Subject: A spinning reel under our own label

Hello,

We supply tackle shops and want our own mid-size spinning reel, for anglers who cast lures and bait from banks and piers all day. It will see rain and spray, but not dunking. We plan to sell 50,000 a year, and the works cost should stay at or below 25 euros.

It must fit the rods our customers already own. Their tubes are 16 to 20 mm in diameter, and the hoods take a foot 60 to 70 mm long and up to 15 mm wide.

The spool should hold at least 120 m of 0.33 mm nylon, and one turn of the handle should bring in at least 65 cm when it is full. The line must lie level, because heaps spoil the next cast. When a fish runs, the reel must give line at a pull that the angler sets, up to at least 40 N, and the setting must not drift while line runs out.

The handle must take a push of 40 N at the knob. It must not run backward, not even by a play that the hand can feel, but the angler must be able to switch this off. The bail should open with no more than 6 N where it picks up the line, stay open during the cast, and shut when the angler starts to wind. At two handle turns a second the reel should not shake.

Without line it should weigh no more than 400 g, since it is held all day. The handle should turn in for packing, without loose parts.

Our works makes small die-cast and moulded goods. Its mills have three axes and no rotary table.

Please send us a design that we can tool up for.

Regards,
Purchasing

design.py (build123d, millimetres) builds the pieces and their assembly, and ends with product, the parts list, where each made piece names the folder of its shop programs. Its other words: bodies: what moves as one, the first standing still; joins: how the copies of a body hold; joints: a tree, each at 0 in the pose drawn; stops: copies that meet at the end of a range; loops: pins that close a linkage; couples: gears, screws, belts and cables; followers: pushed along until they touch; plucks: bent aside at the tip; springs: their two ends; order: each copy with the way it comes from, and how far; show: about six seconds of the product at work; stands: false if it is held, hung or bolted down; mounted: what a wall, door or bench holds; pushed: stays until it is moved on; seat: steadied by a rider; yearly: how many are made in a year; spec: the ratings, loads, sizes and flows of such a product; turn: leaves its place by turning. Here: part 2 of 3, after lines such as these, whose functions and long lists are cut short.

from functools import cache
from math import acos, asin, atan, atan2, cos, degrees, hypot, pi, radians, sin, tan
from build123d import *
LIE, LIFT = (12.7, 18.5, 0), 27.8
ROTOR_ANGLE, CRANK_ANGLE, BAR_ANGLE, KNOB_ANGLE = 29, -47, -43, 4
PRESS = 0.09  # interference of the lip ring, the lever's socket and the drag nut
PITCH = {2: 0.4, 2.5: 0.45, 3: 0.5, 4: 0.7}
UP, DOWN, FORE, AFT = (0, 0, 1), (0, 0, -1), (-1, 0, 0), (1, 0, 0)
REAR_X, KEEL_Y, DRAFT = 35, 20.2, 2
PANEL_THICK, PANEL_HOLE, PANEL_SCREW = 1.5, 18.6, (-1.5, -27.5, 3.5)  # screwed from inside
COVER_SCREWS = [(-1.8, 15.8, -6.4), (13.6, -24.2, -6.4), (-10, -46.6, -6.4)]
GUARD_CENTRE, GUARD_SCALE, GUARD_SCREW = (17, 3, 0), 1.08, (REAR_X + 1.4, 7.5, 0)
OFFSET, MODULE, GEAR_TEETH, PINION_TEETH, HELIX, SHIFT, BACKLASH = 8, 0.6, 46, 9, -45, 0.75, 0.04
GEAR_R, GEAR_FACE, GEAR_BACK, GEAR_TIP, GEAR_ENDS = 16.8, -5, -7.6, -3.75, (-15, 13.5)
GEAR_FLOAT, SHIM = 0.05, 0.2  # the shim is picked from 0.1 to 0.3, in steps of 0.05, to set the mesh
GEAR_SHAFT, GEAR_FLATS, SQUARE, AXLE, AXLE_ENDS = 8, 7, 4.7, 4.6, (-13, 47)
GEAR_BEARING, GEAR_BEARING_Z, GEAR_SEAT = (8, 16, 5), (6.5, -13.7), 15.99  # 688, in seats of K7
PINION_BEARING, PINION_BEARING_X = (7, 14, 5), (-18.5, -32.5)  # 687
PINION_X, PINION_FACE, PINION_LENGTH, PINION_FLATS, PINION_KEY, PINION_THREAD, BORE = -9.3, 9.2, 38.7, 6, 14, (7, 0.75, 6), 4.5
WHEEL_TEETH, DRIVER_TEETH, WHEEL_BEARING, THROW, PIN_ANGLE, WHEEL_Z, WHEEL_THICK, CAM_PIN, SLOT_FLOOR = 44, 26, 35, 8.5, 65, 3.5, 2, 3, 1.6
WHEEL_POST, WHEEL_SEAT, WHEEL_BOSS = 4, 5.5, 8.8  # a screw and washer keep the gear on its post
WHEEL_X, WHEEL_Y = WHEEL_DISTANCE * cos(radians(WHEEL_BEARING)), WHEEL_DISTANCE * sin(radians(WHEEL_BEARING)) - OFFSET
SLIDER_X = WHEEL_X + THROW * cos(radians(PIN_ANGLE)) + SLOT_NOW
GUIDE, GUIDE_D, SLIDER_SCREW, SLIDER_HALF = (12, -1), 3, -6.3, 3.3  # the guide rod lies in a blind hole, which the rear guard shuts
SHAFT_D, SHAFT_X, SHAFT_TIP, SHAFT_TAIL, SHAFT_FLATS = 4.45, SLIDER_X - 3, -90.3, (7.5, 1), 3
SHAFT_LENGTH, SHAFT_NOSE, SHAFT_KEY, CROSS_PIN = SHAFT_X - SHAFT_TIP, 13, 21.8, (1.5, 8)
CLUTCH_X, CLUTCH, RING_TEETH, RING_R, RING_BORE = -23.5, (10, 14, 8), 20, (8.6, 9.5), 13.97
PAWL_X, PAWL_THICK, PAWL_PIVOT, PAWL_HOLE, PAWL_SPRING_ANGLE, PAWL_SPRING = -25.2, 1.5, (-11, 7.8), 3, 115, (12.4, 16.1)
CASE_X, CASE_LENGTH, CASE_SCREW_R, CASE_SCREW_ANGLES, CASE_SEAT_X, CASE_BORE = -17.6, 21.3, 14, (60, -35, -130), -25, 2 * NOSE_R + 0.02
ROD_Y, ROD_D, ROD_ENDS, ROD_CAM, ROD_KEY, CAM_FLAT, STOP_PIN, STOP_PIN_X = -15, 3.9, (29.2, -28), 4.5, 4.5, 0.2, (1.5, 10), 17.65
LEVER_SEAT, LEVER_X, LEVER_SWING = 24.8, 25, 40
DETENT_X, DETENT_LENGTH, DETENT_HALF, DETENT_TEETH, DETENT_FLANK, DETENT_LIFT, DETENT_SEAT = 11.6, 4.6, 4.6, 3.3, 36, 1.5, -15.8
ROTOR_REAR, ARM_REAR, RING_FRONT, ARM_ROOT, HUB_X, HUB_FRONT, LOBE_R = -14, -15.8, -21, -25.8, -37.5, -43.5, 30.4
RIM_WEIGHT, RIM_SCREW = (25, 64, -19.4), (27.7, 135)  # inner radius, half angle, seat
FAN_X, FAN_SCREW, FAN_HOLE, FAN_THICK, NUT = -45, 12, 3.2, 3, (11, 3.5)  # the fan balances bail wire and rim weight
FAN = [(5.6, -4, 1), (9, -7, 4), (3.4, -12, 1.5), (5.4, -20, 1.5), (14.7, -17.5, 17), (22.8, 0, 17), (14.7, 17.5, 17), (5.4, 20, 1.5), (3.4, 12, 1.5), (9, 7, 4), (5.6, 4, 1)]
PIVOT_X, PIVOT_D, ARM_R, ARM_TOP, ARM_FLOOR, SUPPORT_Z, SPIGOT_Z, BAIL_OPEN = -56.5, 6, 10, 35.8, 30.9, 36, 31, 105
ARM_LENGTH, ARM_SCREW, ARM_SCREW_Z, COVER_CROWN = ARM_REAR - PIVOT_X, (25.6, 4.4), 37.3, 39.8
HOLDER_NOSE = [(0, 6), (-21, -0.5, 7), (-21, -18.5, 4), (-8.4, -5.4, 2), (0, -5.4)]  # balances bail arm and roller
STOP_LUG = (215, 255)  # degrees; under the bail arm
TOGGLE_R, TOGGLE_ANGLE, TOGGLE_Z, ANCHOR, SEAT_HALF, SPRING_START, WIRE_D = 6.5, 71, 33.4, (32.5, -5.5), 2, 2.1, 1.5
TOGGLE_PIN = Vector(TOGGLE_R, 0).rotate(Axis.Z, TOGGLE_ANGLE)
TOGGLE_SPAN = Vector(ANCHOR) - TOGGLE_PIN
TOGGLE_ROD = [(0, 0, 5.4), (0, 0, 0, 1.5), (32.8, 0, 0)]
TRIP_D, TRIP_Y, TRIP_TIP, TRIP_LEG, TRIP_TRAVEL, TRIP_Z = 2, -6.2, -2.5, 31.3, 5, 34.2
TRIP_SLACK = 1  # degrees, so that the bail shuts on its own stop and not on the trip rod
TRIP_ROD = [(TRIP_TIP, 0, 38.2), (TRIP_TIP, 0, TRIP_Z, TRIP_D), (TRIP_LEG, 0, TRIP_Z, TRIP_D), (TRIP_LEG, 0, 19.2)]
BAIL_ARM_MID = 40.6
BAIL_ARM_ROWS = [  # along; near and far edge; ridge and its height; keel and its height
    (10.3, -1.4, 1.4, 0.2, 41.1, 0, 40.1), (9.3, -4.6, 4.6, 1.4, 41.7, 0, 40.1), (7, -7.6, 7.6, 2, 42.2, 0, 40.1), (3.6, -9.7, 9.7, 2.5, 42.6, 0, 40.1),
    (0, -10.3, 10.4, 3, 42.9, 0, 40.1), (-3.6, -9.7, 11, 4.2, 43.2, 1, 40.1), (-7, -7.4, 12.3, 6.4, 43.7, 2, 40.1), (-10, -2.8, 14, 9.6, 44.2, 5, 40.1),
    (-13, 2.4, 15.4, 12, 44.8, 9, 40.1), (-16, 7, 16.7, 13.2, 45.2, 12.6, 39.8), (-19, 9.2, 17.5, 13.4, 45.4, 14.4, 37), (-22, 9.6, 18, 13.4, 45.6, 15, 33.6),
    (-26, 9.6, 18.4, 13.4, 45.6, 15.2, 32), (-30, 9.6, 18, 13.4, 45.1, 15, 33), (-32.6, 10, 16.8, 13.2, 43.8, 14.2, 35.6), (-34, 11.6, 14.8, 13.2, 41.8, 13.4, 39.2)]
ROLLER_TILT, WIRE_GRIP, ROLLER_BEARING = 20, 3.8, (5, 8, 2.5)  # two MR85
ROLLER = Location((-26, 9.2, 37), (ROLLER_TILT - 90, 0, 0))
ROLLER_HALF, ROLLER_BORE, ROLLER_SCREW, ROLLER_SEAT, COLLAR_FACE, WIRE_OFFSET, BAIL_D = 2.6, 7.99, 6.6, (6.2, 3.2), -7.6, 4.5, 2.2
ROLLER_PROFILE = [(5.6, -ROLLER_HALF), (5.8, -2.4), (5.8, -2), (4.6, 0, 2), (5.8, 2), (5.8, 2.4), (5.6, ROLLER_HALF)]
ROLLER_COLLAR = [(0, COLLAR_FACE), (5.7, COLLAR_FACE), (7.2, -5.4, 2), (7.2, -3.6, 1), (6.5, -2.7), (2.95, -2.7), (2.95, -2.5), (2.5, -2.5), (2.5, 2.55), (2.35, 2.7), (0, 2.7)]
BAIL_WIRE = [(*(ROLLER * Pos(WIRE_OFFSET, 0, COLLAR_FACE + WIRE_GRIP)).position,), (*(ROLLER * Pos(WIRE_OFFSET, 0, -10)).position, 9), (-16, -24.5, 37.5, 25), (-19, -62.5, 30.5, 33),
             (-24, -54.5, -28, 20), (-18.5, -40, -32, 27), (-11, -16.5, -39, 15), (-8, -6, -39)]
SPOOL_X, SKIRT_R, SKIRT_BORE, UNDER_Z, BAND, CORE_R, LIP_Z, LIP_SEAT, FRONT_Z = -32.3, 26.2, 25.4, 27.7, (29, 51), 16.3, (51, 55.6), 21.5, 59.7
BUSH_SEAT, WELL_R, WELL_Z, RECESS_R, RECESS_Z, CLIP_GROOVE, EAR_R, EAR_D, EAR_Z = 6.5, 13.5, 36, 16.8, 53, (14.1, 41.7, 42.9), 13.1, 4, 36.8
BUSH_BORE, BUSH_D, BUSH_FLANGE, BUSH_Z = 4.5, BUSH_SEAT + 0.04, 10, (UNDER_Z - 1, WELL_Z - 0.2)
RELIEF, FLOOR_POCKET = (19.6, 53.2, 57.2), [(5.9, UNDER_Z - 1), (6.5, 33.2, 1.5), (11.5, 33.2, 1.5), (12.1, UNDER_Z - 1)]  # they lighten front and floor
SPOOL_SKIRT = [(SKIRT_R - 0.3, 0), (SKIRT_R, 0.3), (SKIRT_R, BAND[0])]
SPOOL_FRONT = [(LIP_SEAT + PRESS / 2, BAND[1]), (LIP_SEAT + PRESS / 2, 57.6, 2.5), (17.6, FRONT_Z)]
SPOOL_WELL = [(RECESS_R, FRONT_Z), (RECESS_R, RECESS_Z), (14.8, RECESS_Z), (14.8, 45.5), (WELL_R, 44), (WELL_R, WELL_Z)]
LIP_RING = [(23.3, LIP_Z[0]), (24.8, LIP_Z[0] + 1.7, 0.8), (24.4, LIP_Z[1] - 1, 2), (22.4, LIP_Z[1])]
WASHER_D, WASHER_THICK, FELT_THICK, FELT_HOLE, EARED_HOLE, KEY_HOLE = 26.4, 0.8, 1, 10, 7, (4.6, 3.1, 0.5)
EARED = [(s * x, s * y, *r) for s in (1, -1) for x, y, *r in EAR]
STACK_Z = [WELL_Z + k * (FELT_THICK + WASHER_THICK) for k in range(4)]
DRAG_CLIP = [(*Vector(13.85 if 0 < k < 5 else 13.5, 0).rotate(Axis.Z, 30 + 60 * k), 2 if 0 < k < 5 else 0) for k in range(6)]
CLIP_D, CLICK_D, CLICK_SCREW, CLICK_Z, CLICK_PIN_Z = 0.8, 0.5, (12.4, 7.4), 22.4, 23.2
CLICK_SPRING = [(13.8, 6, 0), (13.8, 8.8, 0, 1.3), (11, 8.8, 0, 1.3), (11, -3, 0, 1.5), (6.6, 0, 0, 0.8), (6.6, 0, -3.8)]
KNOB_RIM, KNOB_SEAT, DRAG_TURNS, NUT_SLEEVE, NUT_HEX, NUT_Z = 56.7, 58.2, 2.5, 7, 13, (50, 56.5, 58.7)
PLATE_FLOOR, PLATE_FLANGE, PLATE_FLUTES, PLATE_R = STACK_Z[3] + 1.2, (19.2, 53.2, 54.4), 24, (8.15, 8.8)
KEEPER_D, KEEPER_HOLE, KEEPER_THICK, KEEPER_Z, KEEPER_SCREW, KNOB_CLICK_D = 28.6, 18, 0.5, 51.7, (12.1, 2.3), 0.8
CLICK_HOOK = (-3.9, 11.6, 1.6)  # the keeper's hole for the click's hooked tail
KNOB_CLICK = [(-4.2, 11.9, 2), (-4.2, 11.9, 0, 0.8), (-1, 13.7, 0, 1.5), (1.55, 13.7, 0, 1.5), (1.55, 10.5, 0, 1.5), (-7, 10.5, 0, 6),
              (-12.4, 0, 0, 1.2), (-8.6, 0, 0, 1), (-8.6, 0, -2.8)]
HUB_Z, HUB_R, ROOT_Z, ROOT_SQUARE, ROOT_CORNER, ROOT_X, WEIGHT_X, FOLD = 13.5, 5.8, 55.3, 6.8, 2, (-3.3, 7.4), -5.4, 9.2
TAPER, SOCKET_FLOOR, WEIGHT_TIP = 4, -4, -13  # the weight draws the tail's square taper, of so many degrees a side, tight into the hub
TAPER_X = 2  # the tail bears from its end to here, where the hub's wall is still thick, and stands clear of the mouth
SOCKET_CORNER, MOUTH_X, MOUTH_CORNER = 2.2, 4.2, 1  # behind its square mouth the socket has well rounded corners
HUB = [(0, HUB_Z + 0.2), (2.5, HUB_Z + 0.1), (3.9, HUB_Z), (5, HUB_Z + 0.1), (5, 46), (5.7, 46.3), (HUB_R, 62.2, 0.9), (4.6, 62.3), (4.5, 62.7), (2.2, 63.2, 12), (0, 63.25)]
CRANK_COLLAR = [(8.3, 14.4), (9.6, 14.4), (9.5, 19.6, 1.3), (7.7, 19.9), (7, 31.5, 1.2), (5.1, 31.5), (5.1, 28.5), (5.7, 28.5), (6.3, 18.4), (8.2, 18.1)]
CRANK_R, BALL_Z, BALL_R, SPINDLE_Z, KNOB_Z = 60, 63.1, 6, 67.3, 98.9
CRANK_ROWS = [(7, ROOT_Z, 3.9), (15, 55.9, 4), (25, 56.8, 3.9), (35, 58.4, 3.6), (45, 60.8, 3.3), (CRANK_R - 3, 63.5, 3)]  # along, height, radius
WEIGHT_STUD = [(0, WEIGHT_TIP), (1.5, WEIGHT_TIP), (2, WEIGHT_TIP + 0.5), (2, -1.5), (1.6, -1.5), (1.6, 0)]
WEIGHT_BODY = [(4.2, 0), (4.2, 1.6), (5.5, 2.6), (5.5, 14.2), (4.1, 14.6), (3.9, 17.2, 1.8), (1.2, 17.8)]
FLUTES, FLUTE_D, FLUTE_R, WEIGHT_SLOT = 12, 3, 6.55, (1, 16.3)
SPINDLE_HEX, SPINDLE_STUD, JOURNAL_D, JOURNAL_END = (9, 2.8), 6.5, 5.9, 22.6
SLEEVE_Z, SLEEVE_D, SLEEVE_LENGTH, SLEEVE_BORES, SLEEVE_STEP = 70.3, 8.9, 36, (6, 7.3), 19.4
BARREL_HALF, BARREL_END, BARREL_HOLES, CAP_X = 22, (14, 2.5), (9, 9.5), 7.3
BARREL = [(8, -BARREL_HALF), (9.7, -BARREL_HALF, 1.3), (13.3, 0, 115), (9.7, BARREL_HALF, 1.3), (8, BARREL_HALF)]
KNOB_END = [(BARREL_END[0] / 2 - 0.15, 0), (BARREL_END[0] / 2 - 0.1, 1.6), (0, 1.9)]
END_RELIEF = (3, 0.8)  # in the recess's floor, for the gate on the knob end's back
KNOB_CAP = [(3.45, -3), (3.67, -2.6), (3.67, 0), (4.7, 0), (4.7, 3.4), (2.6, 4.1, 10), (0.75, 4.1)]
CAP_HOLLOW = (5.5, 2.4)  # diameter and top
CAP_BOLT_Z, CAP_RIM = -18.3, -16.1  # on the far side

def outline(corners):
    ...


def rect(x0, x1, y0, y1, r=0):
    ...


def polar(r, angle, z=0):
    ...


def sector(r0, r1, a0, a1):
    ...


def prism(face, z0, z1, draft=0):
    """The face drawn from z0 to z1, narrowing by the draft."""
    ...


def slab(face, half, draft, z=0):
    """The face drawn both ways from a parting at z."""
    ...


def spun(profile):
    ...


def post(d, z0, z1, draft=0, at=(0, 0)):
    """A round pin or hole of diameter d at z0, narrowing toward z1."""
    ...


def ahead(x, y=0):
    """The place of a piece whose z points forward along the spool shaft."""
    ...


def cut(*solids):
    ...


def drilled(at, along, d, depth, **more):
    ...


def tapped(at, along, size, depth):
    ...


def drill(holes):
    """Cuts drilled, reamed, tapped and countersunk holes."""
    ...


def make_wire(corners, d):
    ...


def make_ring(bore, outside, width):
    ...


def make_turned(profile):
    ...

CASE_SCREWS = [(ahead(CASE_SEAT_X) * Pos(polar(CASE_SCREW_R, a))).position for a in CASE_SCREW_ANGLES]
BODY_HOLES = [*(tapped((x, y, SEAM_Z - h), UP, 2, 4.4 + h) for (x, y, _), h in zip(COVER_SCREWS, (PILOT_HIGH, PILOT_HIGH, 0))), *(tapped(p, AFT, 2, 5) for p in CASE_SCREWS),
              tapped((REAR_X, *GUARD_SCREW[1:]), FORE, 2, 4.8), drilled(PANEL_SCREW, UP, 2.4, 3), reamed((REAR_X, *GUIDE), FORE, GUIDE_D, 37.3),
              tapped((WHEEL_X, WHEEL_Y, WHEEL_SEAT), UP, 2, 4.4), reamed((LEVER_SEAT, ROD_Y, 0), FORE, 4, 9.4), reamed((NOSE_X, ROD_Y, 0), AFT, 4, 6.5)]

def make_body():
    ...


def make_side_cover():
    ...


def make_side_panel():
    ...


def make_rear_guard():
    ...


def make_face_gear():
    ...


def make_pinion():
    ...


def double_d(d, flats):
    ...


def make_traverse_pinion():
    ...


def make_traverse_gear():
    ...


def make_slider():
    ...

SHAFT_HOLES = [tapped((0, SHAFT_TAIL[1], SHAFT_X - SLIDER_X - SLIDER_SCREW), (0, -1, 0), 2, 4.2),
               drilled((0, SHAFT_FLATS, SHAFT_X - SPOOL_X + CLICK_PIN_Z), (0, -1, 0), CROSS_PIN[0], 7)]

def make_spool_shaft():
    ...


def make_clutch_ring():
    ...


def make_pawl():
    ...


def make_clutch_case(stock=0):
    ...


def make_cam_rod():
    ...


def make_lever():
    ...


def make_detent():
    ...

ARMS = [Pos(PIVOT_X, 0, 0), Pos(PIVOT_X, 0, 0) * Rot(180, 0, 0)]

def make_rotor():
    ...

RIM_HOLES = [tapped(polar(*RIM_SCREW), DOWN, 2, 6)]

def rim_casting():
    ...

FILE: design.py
def make_rim_weight():
    with BuildPart() as weight:
        add(rim_casting())
        drill(RIM_HOLES)
    return weight.part


def make_balance_weight():
    with BuildPart() as weight:
        extrude(outline(FAN), FAN_THICK)
        cut(post(FAN_HOLE, 0, FAN_THICK, 0, (FAN_SCREW, 0)))
    return weight.part

def make_arm_cover():
    crown = lambda drop: Pos(0, 0, COVER_CROWN - 24) * Rot(0, 90, 0) * post(48 - 2 * drop, -5, 50)
    with BuildPart() as cover:
        add(prism(rect(4.2, ARM_LENGTH, -10.3, 10.3, 0.6), ARM_TOP, 41, 3))
        add(crown(0), mode=Mode.INTERSECT)
        fillet([e for e in cover.edges() if e.bounding_box().min.Z > ARM_TOP + 1], 0.5)
        cut(post(20.5, 41, ARM_TOP - 1, 1))
        cut((prism(rect(6, ARM_LENGTH - 1.4, -8.8, 8.8, 1), ARM_TOP, 40, 2) & crown(1.3)) - post(23.4, 41, 35, 2) - post(8.2, 40, 35, 1, ARM_SCREW)
            - [prism(rect(u, u + 1.1, -9, -2), 35, 40) for u in (24, ANCHOR[0])])  # ribs keep trip rod and spring seat down
        cut(post(6.2, 41, ARM_SCREW_Z, 1, ARM_SCREW), post(3.3, 35, 41, 0, ARM_SCREW))
    return cover.part


def bail_arm_section(u, near, far, ridge, top, keel, bottom):
    at, mid = lambda v, z: (u, v, z), BAIL_ARM_MID
    slopes = [Edge.make_bezier(at(v, mid), at(v + 0.03 * (ridge - v), mid + 0.55 * (top - mid)), at(v + 0.35 * (ridge - v), mid + 0.78 * (top - mid)), at(ridge, top)) for v in (near, far)]
    hulls = [Edge.make_bezier(at(v, mid), at(v + 0.04 * (keel - v), mid + 0.75 * (bottom - mid)), at(v + 0.3 * (keel - v), bottom), at(keel, bottom)) for v in (near, far)]
    return Wire([*slopes, *hulls])


def roller_room():
    """What the bail arm's head gives up to the roller."""
    return ROLLER * Solid.make_loft([Wire.make_polygon([(-12, y, ROLLER_HALF + 0.1), (x, y, ROLLER_HALF + 0.1), (x + 1.5, y, -5), (-12, y, -5)]) for y, x in ((-9, 6.4), (12, 7.6))], ruled=True)


SPIGOT_HOLE = tapped((0, 0, SPIGOT_Z), UP, 3, 6.4)
BAIL_ARM_HOLES = [SPIGOT_HOLE, drilled((*tuple(TOGGLE_PIN)[:2], SUPPORT_Z), UP, WIRE_D + 0.1, 3.2)]


@cache
def bail_arm_casting():
    with BuildPart() as arm:
        add(Solid.make_loft([bail_arm_section(*row) for row in BAIL_ARM_ROWS]))
        add(post(19.4, BAIL_ARM_MID - 0.1, SUPPORT_Z, 1.5))
        add(post(PIVOT_D - 0.12, SUPPORT_Z, SPIGOT_Z, 0.7))
        add(prism(sector(5, 8.2, *STOP_LUG), SUPPORT_Z, SUPPORT_Z - 2.4))
        cut(roller_room())
    return arm.part


def make_bail_arm():
    with BuildPart() as arm:
        add(bail_arm_casting())
        cut(ROLLER * post(ROLLER_SEAT[0], ROLLER_SCREW, 14), ROLLER * post(ROLLER_SEAT[1], 0, 14))
        drill(BAIL_ARM_HOLES)
    return arm.part


WIRE_END, WIRE_BEFORE = (Vector(c[:3]).rotate(Axis.X, 180) for c in BAIL_WIRE[:-3:-1])
WIRE_SOCKET = Location(Plane(WIRE_END, z_dir=WIRE_BEFORE - WIRE_END))
HOLDER_HOLES = [SPIGOT_HOLE, drilled((WIRE_SOCKET * Pos(0, 0, 7)).position, (WIRE_END - WIRE_BEFORE).normalized(), BAIL_D, 7.2)]


def holder_casting():
    tip, reach = degrees(atan2(-TRIP_Y, TRIP_TIP)), degrees(asin(TRIP_D / 2 / hypot(TRIP_Y, TRIP_TIP)))
    with BuildPart() as holder:
        add(spun([(0, SUPPORT_Z), (9.6, SUPPORT_Z), (9.7, WIRE_END.Z), (9.5, 41.2, 1.5), (0, 42)]))
        add(prism(outline(HOLDER_NOSE), WIRE_END.Z, 43, 10))
        add(WIRE_SOCKET * spun([(0, -3), (2.6, -2.9), (2.6, 2), (2.2, 6.95), (0, 7)]))
        add(post(PIVOT_D - 0.12, SUPPORT_Z, SPIGOT_Z, 0.7))
        cut(post(2.1, SPIGOT_Z, SPIGOT_Z + 7.5, 1.5))
        cut(prism(sector(4.9, 8.2, tip - reach - 180 - BAIL_OPEN, reach - tip + TRIP_SLACK), SUPPORT_Z, SUPPORT_Z + 2.5))  # its ends move the trip rod
    return holder.part


def make_bail_holder():
    with BuildPart() as holder:
        add(holder_casting())
        drill(HOLDER_HOLES)
    return holder.part


def make_bail_wire():
    return make_wire(BAIL_WIRE, BAIL_D)


def make_toggle_rod():
    return make_wire(TOGGLE_ROD, WIRE_D)


def make_trip_rod():
    return make_wire(TRIP_ROD, TRIP_D)


def make_line_roller():
    return make_turned([(ROLLER_BORE / 2, -ROLLER_HALF), *ROLLER_PROFILE, (ROLLER_BORE / 2, ROLLER_HALF)])


COLLAR_HOLES = [tapped((0, 0, 2.7), DOWN, 3, 7), drilled((WIRE_OFFSET, 0, COLLAR_FACE), UP, BAIL_D, WIRE_GRIP)]


def make_roller_collar():
    with BuildPart() as collar:
        add(spun(ROLLER_COLLAR))
        drill(COLLAR_HOLES)
    return collar.part


def make_spring_seat():
    with BuildPart() as seat:
        add(Plane.YZ * slab(rect(-2.3, 2.3, ARM_FLOOR - TOGGLE_Z + 0.05, 2.3, 0.5), SEAT_HALF, 1))
        add(post(3.2, 0, ARM_FLOOR - TOGGLE_Z - 2.3))
        cut(ahead(0) * post(WIRE_D + 0.2, -3, 3))
    return seat.part


# ---- Spool and drag
SPOOL_HOLES = [tapped((*CLICK_SCREW, UNDER_Z), UP, 2, 4.1)]

def make_spool():
    with BuildPart() as spool:
        add(spun([(BUSH_SEAT / 2, UNDER_Z), (SKIRT_BORE, UNDER_Z, 0.4), (SKIRT_BORE, 0), *SPOOL_SKIRT, (CORE_R, BAND[0]), (CORE_R, BAND[1]), *SPOOL_FRONT, *SPOOL_WELL, (BUSH_SEAT / 2, WELL_Z)]))
        cut(spun(FLOOR_POCKET), *(post(2 * r, start, end) for r, start, end in (CLIP_GROOVE, RELIEF)), *(post(EAR_D, EAR_Z, FRONT_Z, 0, (s * EAR_R, 0)) for s in (1, -1)))
        drill(SPOOL_HOLES)
    return spool.part


BUSH = [(BUSH_D / 2 - 0.2, BUSH_Z[1]), (BUSH_D / 2, BUSH_Z[1] - 0.4), (BUSH_D / 2, UNDER_Z), (BUSH_FLANGE / 2, UNDER_Z), (BUSH_FLANGE / 2, BUSH_Z[0])]


def make_spool_bush():  # knurled outside
    return make_turned([(BUSH_BORE / 2, BUSH_Z[1]), *BUSH, (BUSH_BORE / 2, BUSH_Z[0])])


def make_lip_ring():
    return make_turned([(LIP_SEAT, LIP_Z[0]), *LIP_RING, (LIP_SEAT, LIP_Z[1])])


def make_line():
    return make_turned([(CORE_R, BAND[0]), (22.8, BAND[0]), (22.8, 40), (23.2, BAND[1]), (CORE_R, BAND[1])])


def make_click_spring():
    return make_wire(CLICK_SPRING, CLICK_D)


def make_drag_clip():
    return make_wire(DRAG_CLIP, CLIP_D)


def make_felt_washer():
    return make_ring(FELT_HOLE, WASHER_D, FELT_THICK)


def make_keyed_washer():
    with BuildPart() as washer:
        with BuildSketch():
            Circle(WASHER_D / 2)
            RectangleRounded(*KEY_HOLE, mode=Mode.SUBTRACT)
        extrude(amount=WASHER_THICK)
    return washer.part


def make_eared_washer():
    with BuildPart() as washer:
        with BuildSketch():
            add(outline(EARED))
            Circle(EARED_HOLE / 2, mode=Mode.SUBTRACT)
        extrude(amount=WASHER_THICK)
    return washer.part


def make_click_wheel():
    with BuildPart() as wheel:
        extrude(outline([polar(6.8 if k % 2 else 5.9, 11.25 * k)[:2] for k in range(32)]), 3)
        add(post(10, 3, BUSH_Z[0] - 1 - CLICK_Z))
        seat = CLICK_PIN_Z - CLICK_Z + CROSS_PIN[0] / 2
        cut(post(BORE, 0, 4), Plane.XZ * prism(outline([(-0.8, -1), (0.8, -1), (0.8, seat, 0.75), (-0.8, seat, 0.75)]), -4.2, 4.2))
    return wheel.part


KEEPER_SCREWS = [(0, s * KEEPER_SCREW[0]) for s in (1, -1)]
KEEPER_HOLES = [(0, 0, KEEPER_HOLE), *((s * x, s * y, d) for s in (1, -1) for x, y, d in ((0, *KEEPER_SCREW), CLICK_HOOK))]
DRAG_NUT_HOLES = [tapped((0, 0, NUT_Z[0]), UP, 4, NUT_Z[2] - NUT_Z[0] + 2 * PITCH[4])]


def hexagon(flats):
    return outline([polar(flats / 2 / cos(pi / 6), 60 * k)[:2] for k in range(6)])


def make_drag_knob():
    with BuildPart() as knob:
        add(spun([(0, NUT_Z[1]), (8.9, NUT_Z[1]), (9, KNOB_SEAT), (14.8, KNOB_SEAT), (14.9, KNOB_RIM), (16.5, KNOB_RIM), (16.4, FRONT_Z, 0.8), (0, FRONT_Z + 0.5)]))
        bar = prism(rect(-15.4, 15.4, -3.7, 3.7, 1.5), FRONT_Z - 0.5, 66, 6) & Pos(0, 0, -95.4) * Rot(90, 0, 0) * post(320, -5, 5)
        add(bar.fillet(0.7, [e for e in bar.edges() if e.bounding_box().min.Z > 61]))
        add([post(4.6, KNOB_SEAT, KEEPER_Z + KEEPER_THICK, 0.5, p) for p in KEEPER_SCREWS])
        cut(prism(hexagon(NUT_HEX - PRESS), *NUT_Z[1:]), post(4.4, NUT_Z[1], 62, 1), *(post(1.75, KEEPER_Z, KNOB_SEAT, 0, p) for p in KEEPER_SCREWS))
        cut(*(prism(rect(x - 4.6, x + 4.6, -1.9, 1.9, 1), NUT_Z[1], 62.2, 4) for x in (8.9, -8.9)))
    return knob.part


def make_drag_nut():
    with BuildPart() as nut:
        add(post(NUT_SLEEVE, *NUT_Z[:2]))
        add(prism(hexagon(NUT_HEX), *NUT_Z[1:]))
        drill(DRAG_NUT_HOLES)
    return nut.part


def make_drag_plate():
    _, under, top = PLATE_FLANGE
    flutes = outline([polar(PLATE_R[k % 2], BAR_ANGLE + 180 * k / PLATE_FLUTES)[:2] for k in range(2 * PLATE_FLUTES)])
    with BuildPart() as plate:
        add(prism(flutes, under, STACK_Z[3], 0.5))
        add(post(*PLATE_FLANGE))
        cut(post(14.2, top, PLATE_FLOOR, 0.7))
        add(post(7.8, PLATE_FLOOR, NUT_Z[0] - DRAG_TURNS * PITCH[4], 1))  # the stop for the nut
        with BuildSketch():
            RectangleRounded(*KEY_HOLE)
        extrude(amount=top, mode=Mode.SUBTRACT)
    return plate.part


def make_plate_keeper():
    with BuildPart() as keeper:
        with BuildSketch():
            Circle(KEEPER_D / 2)
            for x, y, d in KEEPER_HOLES:
                with Locations((x, y)):
                    Circle(d / 2, mode=Mode.SUBTRACT)
        extrude(amount=KEEPER_THICK)
    return keeper.part


def make_knob_click():
    return make_wire(KNOB_CLICK, KNOB_CLICK_D)


# ---- Crank
AXLE_HOLES = [tapped((0, 0, AXLE_ENDS[0]), UP, 3, 8), drilled((AXLE / 2, 0, AXLE_ENDS[1] - 4), FORE, 2, AXLE + 1)]  # the hub's metal fills the cross hole


def make_crank_axle():
    with BuildPart() as axle:
        add(prism(rect(-AXLE / 2, AXLE / 2, -AXLE / 2, AXLE / 2), *AXLE_ENDS))
        drill(AXLE_HOLES)
    return axle.part


def taper_half(x):
    """Half the width of the arm's square taper."""
    return ROOT_SQUARE / 2 + (x - TAPER_X) * tan(radians(TAPER))


def taper(start, end, corner=0):
    half = taper_half(start)
    return Pos(0, 0, ROOT_Z) * ahead(0) * prism(rect(-half, half, -half, half, corner), -start, -end, TAPER)


def make_crank_hub():
    with BuildPart() as hub:
        add(spun(HUB))
        cut(make_crank_axle(), taper(ROOT_X[1], SOCKET_FLOOR, SOCKET_CORNER), taper(ROOT_X[1], MOUTH_X, MOUTH_CORNER))
        with Locations(Pos(0, 0, ROOT_Z) * ahead(0)):
            cut(post(4.3, 0, 7), post(9, -WEIGHT_X, 7))
    return hub.part


def make_crank_collar():
    return make_turned(CRANK_COLLAR)


CRANK_ARM_HOLES = [tapped((ROOT_X[0], 0, ROOT_Z), AFT, 4, 11.9), tapped((CRANK_R, 0, SPINDLE_Z), DOWN, 4, SPINDLE_STUD + 1.1)]


def crank_arm_forging():
    half = ROOT_SQUARE / 2 + 1.25  # with stock for milling
    with BuildPart() as arm:
        add(Solid.make_loft([Wire([Edge.make_ellipse(r - 0.3, r, Plane((x, 0, z), UP, AFT))]) for x, z, r in CRANK_ROWS]))
        add(Plane.XZ * slab(rect(ROOT_X[0] - 1.3, ROOT_X[1], ROOT_Z - half, ROOT_Z + half, 0.8), half, 3))
        add(Pos(CRANK_R, 0, BALL_Z) * (Solid.make_sphere(BALL_R) & spun([(0, -7), (7, -7), (7, SPINDLE_Z - BALL_Z - 0.15), (0, SPINDLE_Z - BALL_Z + 0.05)])))
    return arm.part


def make_crank_arm():
    half, axis = ROOT_SQUARE / 2, Pos(0, 0, ROOT_Z) * ahead(0)
    square = axis * prism(rect(-half, half, -half, half, ROOT_CORNER), -ROOT_X[1], -TAPER_X)
    with BuildPart() as arm:
        add(crank_arm_forging())
        cut(axis * post(16, -ROOT_X[1], 6) - square - taper(TAPER_X, ROOT_X[0], ROOT_CORNER))
        drill(CRANK_ARM_HOLES)
    return arm.part


def make_lock_weight():
    with BuildPart() as weight:
        add(spun([*WEIGHT_STUD, *WEIGHT_BODY, (0, WEIGHT_BODY[-1][1])]))
        with PolarLocations(FLUTE_R, FLUTES):
            cut(post(FLUTE_D, 2, 18))
        cut(prism(rect(-5, 5, -WEIGHT_SLOT[0] / 2, WEIGHT_SLOT[0] / 2), WEIGHT_SLOT[1], 19))
    return weight.part


SPINDLE_HOLES = [tapped((0, 0, JOURNAL_END), DOWN, 3, 6.8)]


def make_knob_spindle():
    with BuildPart() as spindle:
        add(spun([(0, -SPINDLE_STUD), (2, -SPINDLE_STUD), (2, 1), (JOURNAL_D / 2, 1), (JOURNAL_D / 2, JOURNAL_END), (0, JOURNAL_END)]))
        with BuildSketch():
            RegularPolygon(SPINDLE_HEX[0] / 2, 6, major_radius=False)
        extrude(amount=SPINDLE_HEX[1])
        drill(SPINDLE_HOLES)
    return spindle.part


SLEEVE = [(SLEEVE_D / 2 - 0.3, 0), (SLEEVE_D / 2, 0.3), (SLEEVE_D / 2, SLEEVE_LENGTH - 0.3), (SLEEVE_D / 2 - 0.3, SLEEVE_LENGTH)]


def make_knob_sleeve():
    small, large = (d / 2 for d in SLEEVE_BORES)
    return make_turned([(small, 0), *SLEEVE, (large, SLEEVE_LENGTH), (large, SLEEVE_STEP), (small, SLEEVE_STEP)])


def make_knob():
    r, floor = BARREL_END[0] / 2, BARREL_HALF - BARREL_END[1]
    with BuildPart() as knob:
        add(spun([(0, -floor), (r, -floor), (r, -BARREL_HALF), *BARREL, (r, BARREL_HALF), (r, floor), (0, floor)]))
        cut(*(post(END_RELIEF[0], s * floor, s * (floor - END_RELIEF[1])) for s in (1, -1)))
        with Locations(Rot(0, 90, 0)):
            cut(post(BARREL_HOLES[0], -15, 15), post(BARREL_HOLES[1], CAP_X, 15))
    return knob.part


def make_knob_cap():
    r, top = CAP_HOLLOW[0] / 2, CAP_HOLLOW[1]
    return make_turned([(KNOB_CAP[-1][0], top), (r, top), (r, KNOB_CAP[0][1]), *KNOB_CAP])


def make_knob_end():
    return make_turned([(0, 0), *KNOB_END])


def cap_bolt():
    return Pos(0, 0, CAP_BOLT_Z) * Rot(180, 0, 0) * make_bolt(3, 12)


def make_screw_cap():
    with BuildPart() as cap:
        add(spun([(0, GEAR_ENDS[0]), (4.3, GEAR_ENDS[0]), (4.5, -19.8), (8.1, -19.6), (8.2, CAP_RIM), (10.1, CAP_RIM), (9.8, -21.4, 1.2), (0, -21.9)]))
        with PolarLocations(10.8, 16, 11.25):
            cut(post(2.6, -23, -15, 1))
        cut(cap_bolt())
    return cap.part


# ---- Standard parts
def make_pan_screw(d, length):
    r, high = {2: (2, 1.6), 2.2: (2.1, 1.8), 2.9: (2.8, 2.4)}[d]
    with BuildPart() as screw:
        add(spun([(0, -length), (0.38 * d, -length), (d / 2, 0.12 * d - length), (d / 2, 0), (r, 0), (r, 0.45 * high), (0.85 * r, 0.85 * high, 0.4 * r), (0.4 * r, high), (0, high)]))
        cut(*(Rot(0, 0, a) * Plane.XZ * prism(outline([(0, 0.2 * high), (0.65 * r, high + 0.1), (-0.65 * r, high + 0.1)]), -0.12 * d, 0.12 * d) for a in (20, 110)))
    return screw.part


def make_button_screw(length):
    with BuildPart() as screw:
        add(spun([(0, -length), (1.15, -length), (1.5, 0.36 - length), (1.5, 0), (2.85, 0), (2.85, 0.25), (2.3, 1.2, 1.5), (1.2, 1.65), (0, 1.65)]))
        cut(prism(outline([polar(1.15, 60 * k)[:2] for k in range(6)]), 0.6, 2))
    return screw.part


def make_bolt(d, length):
    with BuildPart() as bolt:
        add(post(d, -length, 0))
        add(prism(outline([polar(3.175, 60 * k)[:2] for k in range(6)]), 0, 2))
    return bolt.part


def make_nut():
    with BuildPart() as nut:
        with BuildSketch():
            RegularPolygon(NUT[0] / 2, 6, major_radius=False, rotation=30)
            Circle(PINION_THREAD[0] / 2, mode=Mode.SUBTRACT)
        extrude(amount=NUT[1])
    return nut.part


def make_dowel(d, length):
    return make_turned([(0, 0), (0.4 * d, 0), (d / 2, d / 10), (d / 2, length - d / 10), (0.4 * d, length), (0, length)])


def make_spring_pin(d, length):
    with BuildPart() as pin:
        add(spun([(0.3 * d, 0), (0.4 * d, 0), (d / 2, 0.35), (d / 2, length - 0.35), (0.4 * d, length), (0.3 * d, length)]))
        cut(prism(rect(0, d, -0.09, 0.09), 0, length))
    return pin.part


def make_clutch_sleeve():
    with BuildPart() as sleeve:
        add(post(CLUTCH[0], 0, CLUTCH[2] + 1))
        cut(prism(double_d(PINION_BEARING[0], PINION_FLATS + 0.04), 0, CLUTCH[2] + 1))
    return sleeve.part


# Coil springs: wire, outside diameter, active coils, free length, fitted length
SPRINGS = {"Bail spring": (0.7, 4.5, 25, 36.8, round(TOGGLE_SPAN.length - SPRING_START - SEAT_HALF, 2)), "Drag spring": (2.5, 13.5, 2.5, 15, round(NUT_Z[1] - PLATE_FLOOR, 2)),
           "Pawl spring": (0.3, 3.2, 4, 5.8, round(PAWL_SPRING[1] - PAWL_SPRING[0], 2)), "Detent spring": (0.6, 5.3, 14, 42, round(DETENT_X - DETENT_SEAT, 2))}


def make_spring(name):
    wire, outside, _, _, fitted = SPRINGS[name]
    return make_ring(outside - 2 * wire, outside, fitted)


# ---- Places
REEL = Location((0, 0, LIFT), LIE)
ROTOR = REEL * Rot(ROTOR_ANGLE, 0, 0)
UPPER, LOWER = (ROTOR * arm for arm in ARMS)
TOGGLE = UPPER * Pos(*tuple(TOGGLE_PIN)[:2], TOGGLE_Z) * Rot(0, 0, degrees(atan2(TOGGLE_SPAN.Y, TOGGLE_SPAN.X)))
SPOOL = REEL * ahead(SPOOL_X)
DRAG = SPOOL * Rot(0, 0, BAR_ANGLE)
CRANK = REEL * Pos(0, -OFFSET) * Rot(0, 0, CRANK_ANGLE)
KNOB = CRANK * Pos(CRANK_R, 0)
BARREL_PLACE = KNOB * Rot(0, 0, KNOB_ANGLE) * Location(Plane((0, 0, KNOB_Z), UP, (0, 1, 0)))
LEVER = REEL * Pos(0, ROD_Y) * Rot(LEVER_SWING, 0, 0)
PAWL_SEAT = REEL * ahead(PAWL_X - PAWL_THICK / 2) * Rot(0, 0, PAWL_SPRING_ANGLE) * Rot(0, 90, 0)
FLIP, ALONG_X = Rot(180, 0, 0), Rot(0, 90, 0)

if __name__ == "__main__":
    m2x6, button = make_pan_screw(2, 6), make_button_screw(6)
    arm_cover, arm_screw, washer, knob_end = make_arm_cover(), make_pan_screw(2.9, 8), make_ring(3.2, 7, 0.5), make_knob_end()
    gear_inner, gear_outer, pinion_inner, pinion_outer = make_ring(8, 10.6, 5), make_ring(11, 16, 5), make_ring(7, 9.8, 5), make_ring(10.3, 14, 5)
    felt, keyed, knob_click, small_screw = make_felt_washer(), make_keyed_washer(), make_knob_click(), make_pan_screw(2.2, 6.5)
    roller_inner, roller_outer = make_ring(ROLLER_BEARING[0], 6.2, ROLLER_BEARING[2]), make_ring(6.6, *ROLLER_BEARING[1:])
    assembly = Compound(children=[
        REEL * make_body(),  # Body-1
        REEL * make_side_cover(),  # Side cover-1
        *[REEL * Pos(p) * FLIP * m2x6 for p in COVER_SCREWS],  # Cover screw
        REEL * make_side_panel(),  # Side panel-1
        REEL * Pos(PANEL_SCREW) * FLIP * small_screw,  # Panel screw-1
        REEL * make_rear_guard(),  # Rear guard-1
        REEL * Pos(GUARD_SCREW) * ALONG_X * make_pan_screw(2, 5),  # Guard screw-1
        CRANK * make_face_gear(),  # Face gear-1
        CRANK * Pos(0, 0, GEAR_BEARING_Z[1] + 5) * make_ring(8, 10, SHIM),  # Shim-1
        *[CRANK * Pos(0, 0, z) * gear_inner for z in GEAR_BEARING_Z],  # Gear bearing inner
        *[CRANK * Pos(0, 0, z) * gear_outer for z in GEAR_BEARING_Z],  # Gear bearing outer

        ROTOR * ahead(PINION_X) * make_pinion(),  # Pinion-1
        *[REEL * ahead(x) * pinion_inner for x in PINION_BEARING_X],  # Pinion bearing inner
        *[REEL * ahead(x) * pinion_outer for x in PINION_BEARING_X],  # Pinion bearing outer
        CRANK * Pos(0, 0, WHEEL_Z) * make_traverse_pinion(),  # Traverse pinion-1
        REEL * Pos(WHEEL_X, WHEEL_Y, WHEEL_Z) * make_traverse_gear(),  # Traverse gear-1
        REEL * Pos(WHEEL_X, WHEEL_Y, WHEEL_SEAT) * FLIP * make_ring(2.2, 5, 0.3),  # Traverse washer-1
        REEL * Pos(WHEEL_X, WHEEL_Y, WHEEL_SEAT - 0.3) * FLIP * make_pan_screw(2, 4),  # Traverse screw-1
        REEL * Pos(SLIDER_X, 0) * make_slider(),  # Slider-1
        REEL * Pos(SLIDER_X + SLIDER_SCREW, 0, -SLIDER_HALF) * FLIP * make_turned([(0, -5), (1, -5), (1, -1.25), (2.25, 0), (0, 0)]),  # Slider screw-1
        REEL * Pos(REAR_X - 1, *GUIDE) * ahead(0) * make_dowel(GUIDE_D, 36),  # Guide rod-1
        REEL * ahead(SHAFT_X) * make_spool_shaft(),  # Spool shaft-1
        ROTOR * ahead(CLUTCH_X) * make_clutch_sleeve(),  # Clutch sleeve-1
        REEL * ahead(CLUTCH_X - 0.5) * make_ring(CLUTCH[0] + 0.1, *CLUTCH[1:]),  # Roller clutch-1
        REEL * ahead(CLUTCH_X - 0.5) * make_clutch_ring(),  # Clutch ring-1
        REEL * ahead(PAWL_X) * make_pawl(),  # Pawl-1
        PAWL_SEAT * Pos(0, 0, PAWL_SPRING[0]) * make_spring("Pawl spring"),  # Pawl spring-1
        REEL * ahead(CASE_X) * make_clutch_case(),  # Clutch case-1
        *[REEL * Pos(p) * ahead(-1.8) * m2x6 for p in CASE_SCREWS],  # Case screw
        REEL * ahead(ROD_ENDS[0], ROD_Y) * make_cam_rod(),  # Cam rod-1
        LEVER * make_lever(),  # Lever-1
        REEL * Pos(DETENT_X, ROD_Y) * ALONG_X * make_detent(),  # Detent-1
        REEL * Pos(DETENT_SEAT, ROD_Y) * ALONG_X * make_spring("Detent spring"),  # Detent spring-1
        LEVER * Pos(STOP_PIN_X, STOP_PIN[1] / 2) * Rot(90, 0, 0) * make_spring_pin(*STOP_PIN),  # Stop pin-1
        ROTOR * make_rotor(),  # Rotor-1
        ROTOR * ahead(HUB_FRONT) * make_nut(),  # Rotor nut-1
        ROTOR * ahead(FAN_X) * make_balance_weight(),  # Balance weight-1
        ROTOR * ahead(FAN_X - FAN_THICK, FAN_SCREW) * arm_screw,  # Lock screw-1
        ROTOR * ahead(RIM_WEIGHT[2]) * make_rim_weight(),  # Rim weight-1
        ROTOR * ahead(RING_FRONT) * Pos(polar(*RIM_SCREW)) * m2x6,  # Rim screw-1
        *[arm * arm_cover for arm in (UPPER, LOWER)],  # Arm cover
        *[arm * Pos(*ARM_SCREW, ARM_SCREW_Z) * arm_screw for arm in (UPPER, LOWER)],  # Arm screw
        UPPER * make_bail_arm(),  # Bail arm-1
        LOWER * make_bail_holder(),  # Bail holder-1
        *[arm * Pos(0, 0, SPIGOT_Z) * FLIP * washer for arm in (UPPER, LOWER)],  # Pivot washer
        *[arm * Pos(0, 0, SPIGOT_Z - 0.5) * FLIP * button for arm in (UPPER, LOWER)],  # Pivot screw
        UPPER * make_bail_wire(),  # Bail wire-1
        UPPER * ROLLER * make_roller_collar(),  # Roller collar-1
        UPPER * ROLLER * make_line_roller(),  # Line roller-1
        *[UPPER * ROLLER * Pos(0, 0, z) * roller_inner for z in (-ROLLER_BEARING[2], 0)],  # Roller bearing inner
        *[UPPER * ROLLER * Pos(0, 0, z) * roller_outer for z in (-ROLLER_BEARING[2], 0)],  # Roller bearing outer
        UPPER * ROLLER * Pos(0, 0, ROLLER_BEARING[2]) * make_ring(ROLLER_BEARING[0], 6, 0.2),  # Roller shim-1
        UPPER * ROLLER * Pos(0, 0, ROLLER_SCREW) * make_button_screw(10),  # Roller screw-1
        TOGGLE * make_toggle_rod(),  # Toggle rod-1
        TOGGLE * Pos(SPRING_START - 0.3, 0) * ALONG_X * make_ring(1.7, 4, 0.3),  # Toggle washer-1
        TOGGLE * Pos(SPRING_START, 0) * ALONG_X * make_spring("Bail spring"),  # Bail spring-1
        TOGGLE * Pos(TOGGLE_SPAN.length, 0) * make_spring_seat(),  # Spring seat-1
        LOWER * Pos(0, TRIP_Y) * make_trip_rod(),  # Trip rod-1
        SPOOL * Pos(0, CROSS_PIN[1] / 2, CLICK_PIN_Z) * Rot(90, 0, 0) * make_spring_pin(*CROSS_PIN),  # Cross pin-1
        SPOOL * Pos(0, 0, CLICK_Z) * make_click_wheel(),  # Click wheel-1
        SPOOL * Pos(0, 0, BUSH_Z[0] - 1) * make_ring(5.3, 10, 1),  # Thrust washer-1
        SPOOL * make_spool(),  # Spool-1
        SPOOL * make_spool_bush(),  # Spool bush-1
        SPOOL * make_lip_ring(),  # Lip ring-1
        SPOOL * make_line(),  # Line-1
        SPOOL * Pos(0, 0, UNDER_Z - CLICK_D / 2) * make_click_spring(),  # Click spring-1
        SPOOL * Pos(*CLICK_SCREW, UNDER_Z - CLICK_D) * FLIP * make_pan_screw(2, 4),  # Click screw-1
        *[SPOOL * Pos(0, 0, z) * felt for z in STACK_Z[:3]],  # Felt washer
        *[SPOOL * Pos(0, 0, z + FELT_THICK) * keyed for z in STACK_Z[::2]],  # Keyed washer
        SPOOL * Pos(0, 0, STACK_Z[1] + FELT_THICK) * make_eared_washer(),  # Eared washer-1
        SPOOL * Pos(0, 0, CLIP_GROOVE[2] - CLIP_D / 2) * make_drag_clip(),  # Drag clip-1
        SPOOL * make_drag_plate(),  # Drag plate-1
        SPOOL * Pos(0, 0, PLATE_FLOOR) * make_spring("Drag spring"),  # Drag spring-1
        DRAG * make_drag_knob(),  # Drag knob-1
        DRAG * make_drag_nut(),  # Drag nut-1
        DRAG * Pos(0, 0, KEEPER_Z) * make_plate_keeper(),  # Plate keeper-1
        *[DRAG * Rot(0, 0, a) * Pos(0, 0, KEEPER_Z - KNOB_CLICK_D / 2) * knob_click for a in (0, 180)],  # Knob click
        *[DRAG * Pos(*p, KEEPER_Z - KNOB_CLICK_D) * FLIP * small_screw for p in KEEPER_SCREWS],  # Keeper screw
        CRANK * make_crank_axle(),  # Crank axle-1
        CRANK * make_crank_hub(),  # Crank hub-1
        CRANK * make_crank_collar(),  # Crank collar-1
        CRANK * make_screw_cap(),  # Screw cap-1
        CRANK * Pos(0, 0, CAP_BOLT_Z) * FLIP * make_bolt(3, 12),  # Cap bolt-1
        CRANK * make_crank_arm(),  # Crank arm-1
        CRANK * Pos(0, 0, ROOT_Z) * ahead(WEIGHT_X) * make_lock_weight(),  # Lock weight-1
        KNOB * Pos(0, 0, SPINDLE_Z) * make_knob_spindle(),  # Knob spindle-1
        KNOB * Pos(0, 0, SLEEVE_Z) * make_knob_sleeve(),  # Knob sleeve-1
        KNOB * Pos(0, 0, SPINDLE_Z + JOURNAL_END) * washer,  # Knob washer-1
        KNOB * Pos(0, 0, SPINDLE_Z + JOURNAL_END + 0.5) * button,  # Knob screw-1
        BARREL_PLACE * make_knob(),  # Knob-1
        KNOB * Pos(0, 0, SLEEVE_Z + SLEEVE_LENGTH) * make_knob_cap(),  # Knob cap-1
        *[BARREL_PLACE * side * Pos(0, 0, BARREL_HALF - BARREL_END[1]) * knob_end for side in (Pos(), FLIP)],  # Knob end
    ])


def at(place, *point):
    return list((place * Pos(*point)).position)


def way(place, direction):
    return list((place * Pos(direction)).position - place.position)


def made(name, material, finish=None, **more):
    return {name: {"folder": name.lower().replace(" ", "_"), "material": material, **({"finish": finish} if finish else {}), **more}}


def bought(name, standard, finish="stainless steel", **more):
    return {name: {"bought": standard, "finish": finish, **more}}


def thread(male, d, z0, z1, pitch=None):
    return [{"male": male, "d": d, "pitch": pitch or PITCH[d], "from": [0, 0, z0], "to": [0, 0, z1]}]


def taps(holes):
    return [{"male": False, "d": h["tap"], "pitch": PITCH[h["tap"]], "from": h["at"], "to": Vector(h["at"]) + Vector(h["along"]) * h["tap_depth"]} for h in holes if "tap" in h]


def joint(name, kind, on, place, point, axis, **more):
    return {"name": name, "type": kind, "on": on, "moves": name, "at": at(place, *point), "axis": way(place, axis), **more}


def put(copies, place=None, direction=UP, travel=30, **more):
    return {"put": copies.split(", "), **({"from": way(place, direction), "travel": travel} if place else {}), **more}


def group(name, *steps):
    return {"group": name, "steps": list(steps)}


CAST, STAINLESS, TURNED, SPRING_STEEL, BRASS = "aluminium A380", "stainless steel 304", "stainless steel 303", "stainless spring steel 301", "brass C360"
HARD, FILLED, WROUGHT, GREY, SILVER, PALE = "stainless steel 420", "PA6-GF30", "aluminium 6061-T6", "#7f858d paint", "#a4a7ad paint", "#bdbdb8 paint"
PINION_UNIT, CLUTCH_UNIT = "ball bearing 687 2Z, 7 x 14 x 5, stainless", "one-way roller clutch with keyed inner ring, 7 (6 over the flats) x 14 x 9"
ROLLER_UNIT, SPRING_PIN = "ball bearing MR85 2Z, 5 x 8 x 2.5, stainless", "stainless slotted spring pin {} x {}, ISO 8752 {}"
product = {
    "name": "Spinning reel", "yearly": 50000,
    "pieces": {
        **made("Body", CAST, GREY, threads=taps(BODY_HOLES)), **made("Side cover", CAST, GREY), **made("Side panel", "ABS", "#d6d5cc plastic"), **made("Rear guard", "ABS", "chrome"),
        **made("Face gear", "zinc"), **made("Pinion", BRASS, threads=thread(True, 7, PINION_LENGTH, PINION_LENGTH - PINION_THREAD[2], PINION_THREAD[1])),
        **made("Traverse pinion", "zinc"), **made("Traverse gear", FILLED, "black plastic"), **made("Slider", "zinc"),
        **made("Spool shaft", HARD, threads=taps(SHAFT_HOLES) + thread(True, 4, SHAFT_LENGTH, SHAFT_LENGTH - SHAFT_NOSE + 1)),
        **made("Clutch ring", "sintered stainless steel"), **made("Pawl", HARD), **made("Pawl spring", STAINLESS),
        **made("Clutch case", FILLED, "black plastic"), **made("Cam rod", TURNED), **made("Lever", FILLED, "#9a958c paint"),
        **made("Detent", "zinc"), **made("Detent spring", SPRING_STEEL),
        **made("Rotor", FILLED, "#6c727a paint"), **made("Balance weight", "brass C260"), **made("Rim weight", CAST, PALE, threads=taps(RIM_HOLES)),
        **made("Arm cover", "ABS", "#959aa2 paint"), **made("Bail arm", CAST, PALE, threads=taps(BAIL_ARM_HOLES)), **made("Bail holder", "zinc", PALE, threads=taps(HOLDER_HOLES)),
        **made("Roller collar", WROUGHT, "#2c2c2e paint", threads=taps(COLLAR_HOLES)),
        **made("Bail wire", SPRING_STEEL), **made("Line roller", BRASS, "gold"),
        **made("Toggle rod", SPRING_STEEL), **made("Bail spring", SPRING_STEEL), **made("Spring seat", FILLED, "black plastic"), **made("Trip rod", SPRING_STEEL),
        **made("Spool", WROUGHT, "aluminium", threads=taps(SPOOL_HOLES)), **made("Lip ring", WROUGHT, "gold"), **made("Spool bush", BRASS), **made("Click wheel", "zinc"),
        **made("Click spring", SPRING_STEEL, flexible=True), **made("Felt washer", "felt", "dark grey felt"), **made("Keyed washer", SPRING_STEEL), **made("Eared washer", STAINLESS),
        **made("Drag clip", SPRING_STEEL, flexible=True), **made("Drag spring", SPRING_STEEL), **made("Drag knob", "ABS", "#55565a plastic"),
        **made("Drag nut", BRASS, threads=taps(DRAG_NUT_HOLES)), **made("Drag plate", FILLED, "black plastic"), **made("Plate keeper", STAINLESS), **made("Knob click", SPRING_STEEL, flexible=True),
        **made("Crank axle", HARD, threads=taps(AXLE_HOLES)), **made("Crank hub", CAST, SILVER), **made("Crank collar", "ABS", SILVER), **made("Screw cap", FILLED, SILVER),
        **made("Crank arm", WROUGHT, SILVER, threads=taps(CRANK_ARM_HOLES)), **made("Lock weight", BRASS, "nickel", threads=thread(True, 4, WEIGHT_TIP, -1.5)),
        **made("Knob spindle", STAINLESS, threads=taps(SPINDLE_HOLES) + thread(True, 4, -SPINDLE_STUD, -0.7)), **made("Knob sleeve", WROUGHT, "aluminium"),
        **made("Knob", "rosewood", "rosewood"), **made("Knob cap", BRASS, "nickel"), **made("Knob end", "ABS", "#101016 plastic"),
        **bought("Cover screw", "ISO7045 M2x6"), **bought("Case screw", "ISO7045 M2x6"), **bought("Rim screw", "ISO7045 M2x6"), **bought("Guard screw", "ISO7045 M2x5"),
        **bought("Click screw", "ISO7045 M2x4"), **bought("Lock screw", "TAPPING 2.9x8"), **bought("Arm screw", "TAPPING 2.9x8"), **bought("Panel screw", "TAPPING 2.2x6.5"),
        **bought("Slider screw", "ISO10642 M2x5"), **bought("Pivot screw", "ISO7380 M3x6"), **bought("Knob screw", "ISO7380 M3x6"), **bought("Roller screw", "ISO7380 M3x10"),
        **bought("Cap bolt", "ISO4017 M3x12"), **bought("Pivot washer", "ISO7089 M3"), **bought("Knob washer", "ISO7089 M3"),
        **bought("Keeper screw", "TAPPING 2.2x6.5"), **bought("Traverse screw", "ISO7045 M2x4"), **bought("Traverse washer", "ISO7089 M2"), **bought("Thrust washer", "NYLON M5", "white plastic"),
        **bought("Toggle washer", "plain washer M1.6, 1.7 x 4 x 0.3"), **bought("Shim", "shim ring 8 x 10 x 0.2"), **bought("Roller shim", "shim ring 5 x 6 x 0.2"),
        **bought("Guide rod", "hardened stainless dowel pin 3 m6 x 36"), **bought("Stop pin", SPRING_PIN.format(*STOP_PIN, "A2")), **bought("Cross pin", SPRING_PIN.format(*CROSS_PIN, "C (martensitic, hardened)")),
        # Nut, shim and clutch have sizes of the reel trade, which no general standard lists
        **bought("Rotor nut", "thin nut M7x0.75, hexagon 11", "brass", material="brass", threads=thread(False, 7, 0, NUT[1], PINION_THREAD[1])),
        **bought("Gear bearing inner", "BEARING 688", grams=1.4), **bought("Gear bearing outer", "BEARING 688", grams=2.4),
        **bought("Pinion bearing inner", PINION_UNIT, grams=1.1), **bought("Pinion bearing outer", PINION_UNIT, grams=1.8),
        **bought("Roller bearing inner", ROLLER_UNIT, grams=0.15), **bought("Roller bearing outer", ROLLER_UNIT, grams=0.25),
        **bought("Clutch sleeve", CLUTCH_UNIT, grams=2.8), **bought("Roller clutch", CLUTCH_UNIT, grams=3),
        **bought("Line", "nylon fishing line 0.33 mm, 150 m", "#94664a plastic", material="nylon", grams=15)},

    "bodies": {
        "frame": ["Body-1"],
        "crank": ["Face gear-1", "Shim-1", "Gear bearing inner-1", "Gear bearing inner-2", "Traverse pinion-1", "Crank axle-1", "Crank hub-1", "Crank collar-1", "Screw cap-1", "Cap bolt-1"],
        "fold": ["Crank arm-1", "Knob spindle-1", "Knob washer-1", "Knob screw-1"], "lock": ["Lock weight-1"], "knob": ["Knob-1", "Knob sleeve-1", "Knob cap-1", "Knob end-1", "Knob end-2"],
        "rotor": ["Rotor-1", "Pinion-1", "Pinion bearing inner-1", "Pinion bearing inner-2", "Clutch sleeve-1", "Rotor nut-1", "Balance weight-1", "Lock screw-1", "Rim weight-1",
                  "Rim screw-1", "Arm cover-1", "Arm cover-2", "Arm screw-1", "Arm screw-2"],
        "bail": ["Bail arm-1", "Bail holder-1", "Bail wire-1", "Roller collar-1", "Roller screw-1", "Pivot washer-1", "Pivot washer-2", "Pivot screw-1", "Pivot screw-2",
                 "Roller bearing inner-1", "Roller bearing inner-2", "Roller shim-1"],
        "roller": ["Line roller-1", "Roller bearing outer-1", "Roller bearing outer-2"],
        "toggle": ["Toggle rod-1", "Toggle washer-1", "Bail spring-1"], "seat": ["Spring seat-1"], "trip": ["Trip rod-1"], "wheel": ["Traverse gear-1"],
        "traverse": ["Slider-1", "Slider screw-1", "Spool shaft-1", "Cross pin-1", "Click wheel-1", "Thrust washer-1", "Keyed washer-1", "Keyed washer-2"],
        "spool": ["Spool-1", "Spool bush-1", "Lip ring-1", "Line-1", "Click spring-1", "Click screw-1", "Felt washer-1", "Felt washer-2", "Felt washer-3", "Eared washer-1", "Drag clip-1"],
        "drag": ["Drag knob-1", "Drag nut-1", "Plate keeper-1", "Knob click-1", "Knob click-2", "Keeper screw-1", "Keeper screw-2"], "plate": ["Drag plate-1", "Drag spring-1"],
        "lever": ["Lever-1", "Cam rod-1", "Stop pin-1"], "detent": ["Detent-1"], "pawl": ["Pawl-1"], "ring": ["Clutch ring-1", "Roller clutch-1"]},
    # The knurls under lever, lip ring, spool bush and knob cap are rolled but not drawn
    "joins": [
        ["Gear bearing outer-1", "Body-1", "press"], ["Gear bearing outer-2", "Side cover-1", "press"],
        ["Roller clutch-1", "Clutch ring-1", "press"], ["Lever-1", "Cam rod-1", "press"], ["Stop pin-1", "Cam rod-1", "press"], ["Cross pin-1", "Spool shaft-1", "press"],
        ["Bail wire-1", "Roller collar-1", "crimp"], ["Bail wire-1", "Bail holder-1", "crimp"], ["Lip ring-1", "Spool-1", "press"], ["Spool bush-1", "Spool-1", "press"], ["Line-1", "Spool-1", "linked"],
        ["Roller bearing outer-1", "Line roller-1", "press"], ["Roller bearing outer-2", "Line roller-1", "press"],
        ["Drag nut-1", "Drag knob-1", "press"],  # it carries the spring's force straight to the shaft
        ["Drag clip-1", "Spool-1", "snap"], ["Crank hub-1", "Crank axle-1", "overmould"], ["Crank collar-1", "Crank hub-1", "glue"],
        ["Screw cap-1", "Cap bolt-1", "overmould"], ["Knob sleeve-1", "Knob-1", "glue"], ["Knob cap-1", "Knob sleeve-1", "press"],
        ["Knob end-1", "Knob-1", "glue"], ["Knob end-2", "Knob-1", "glue"]],
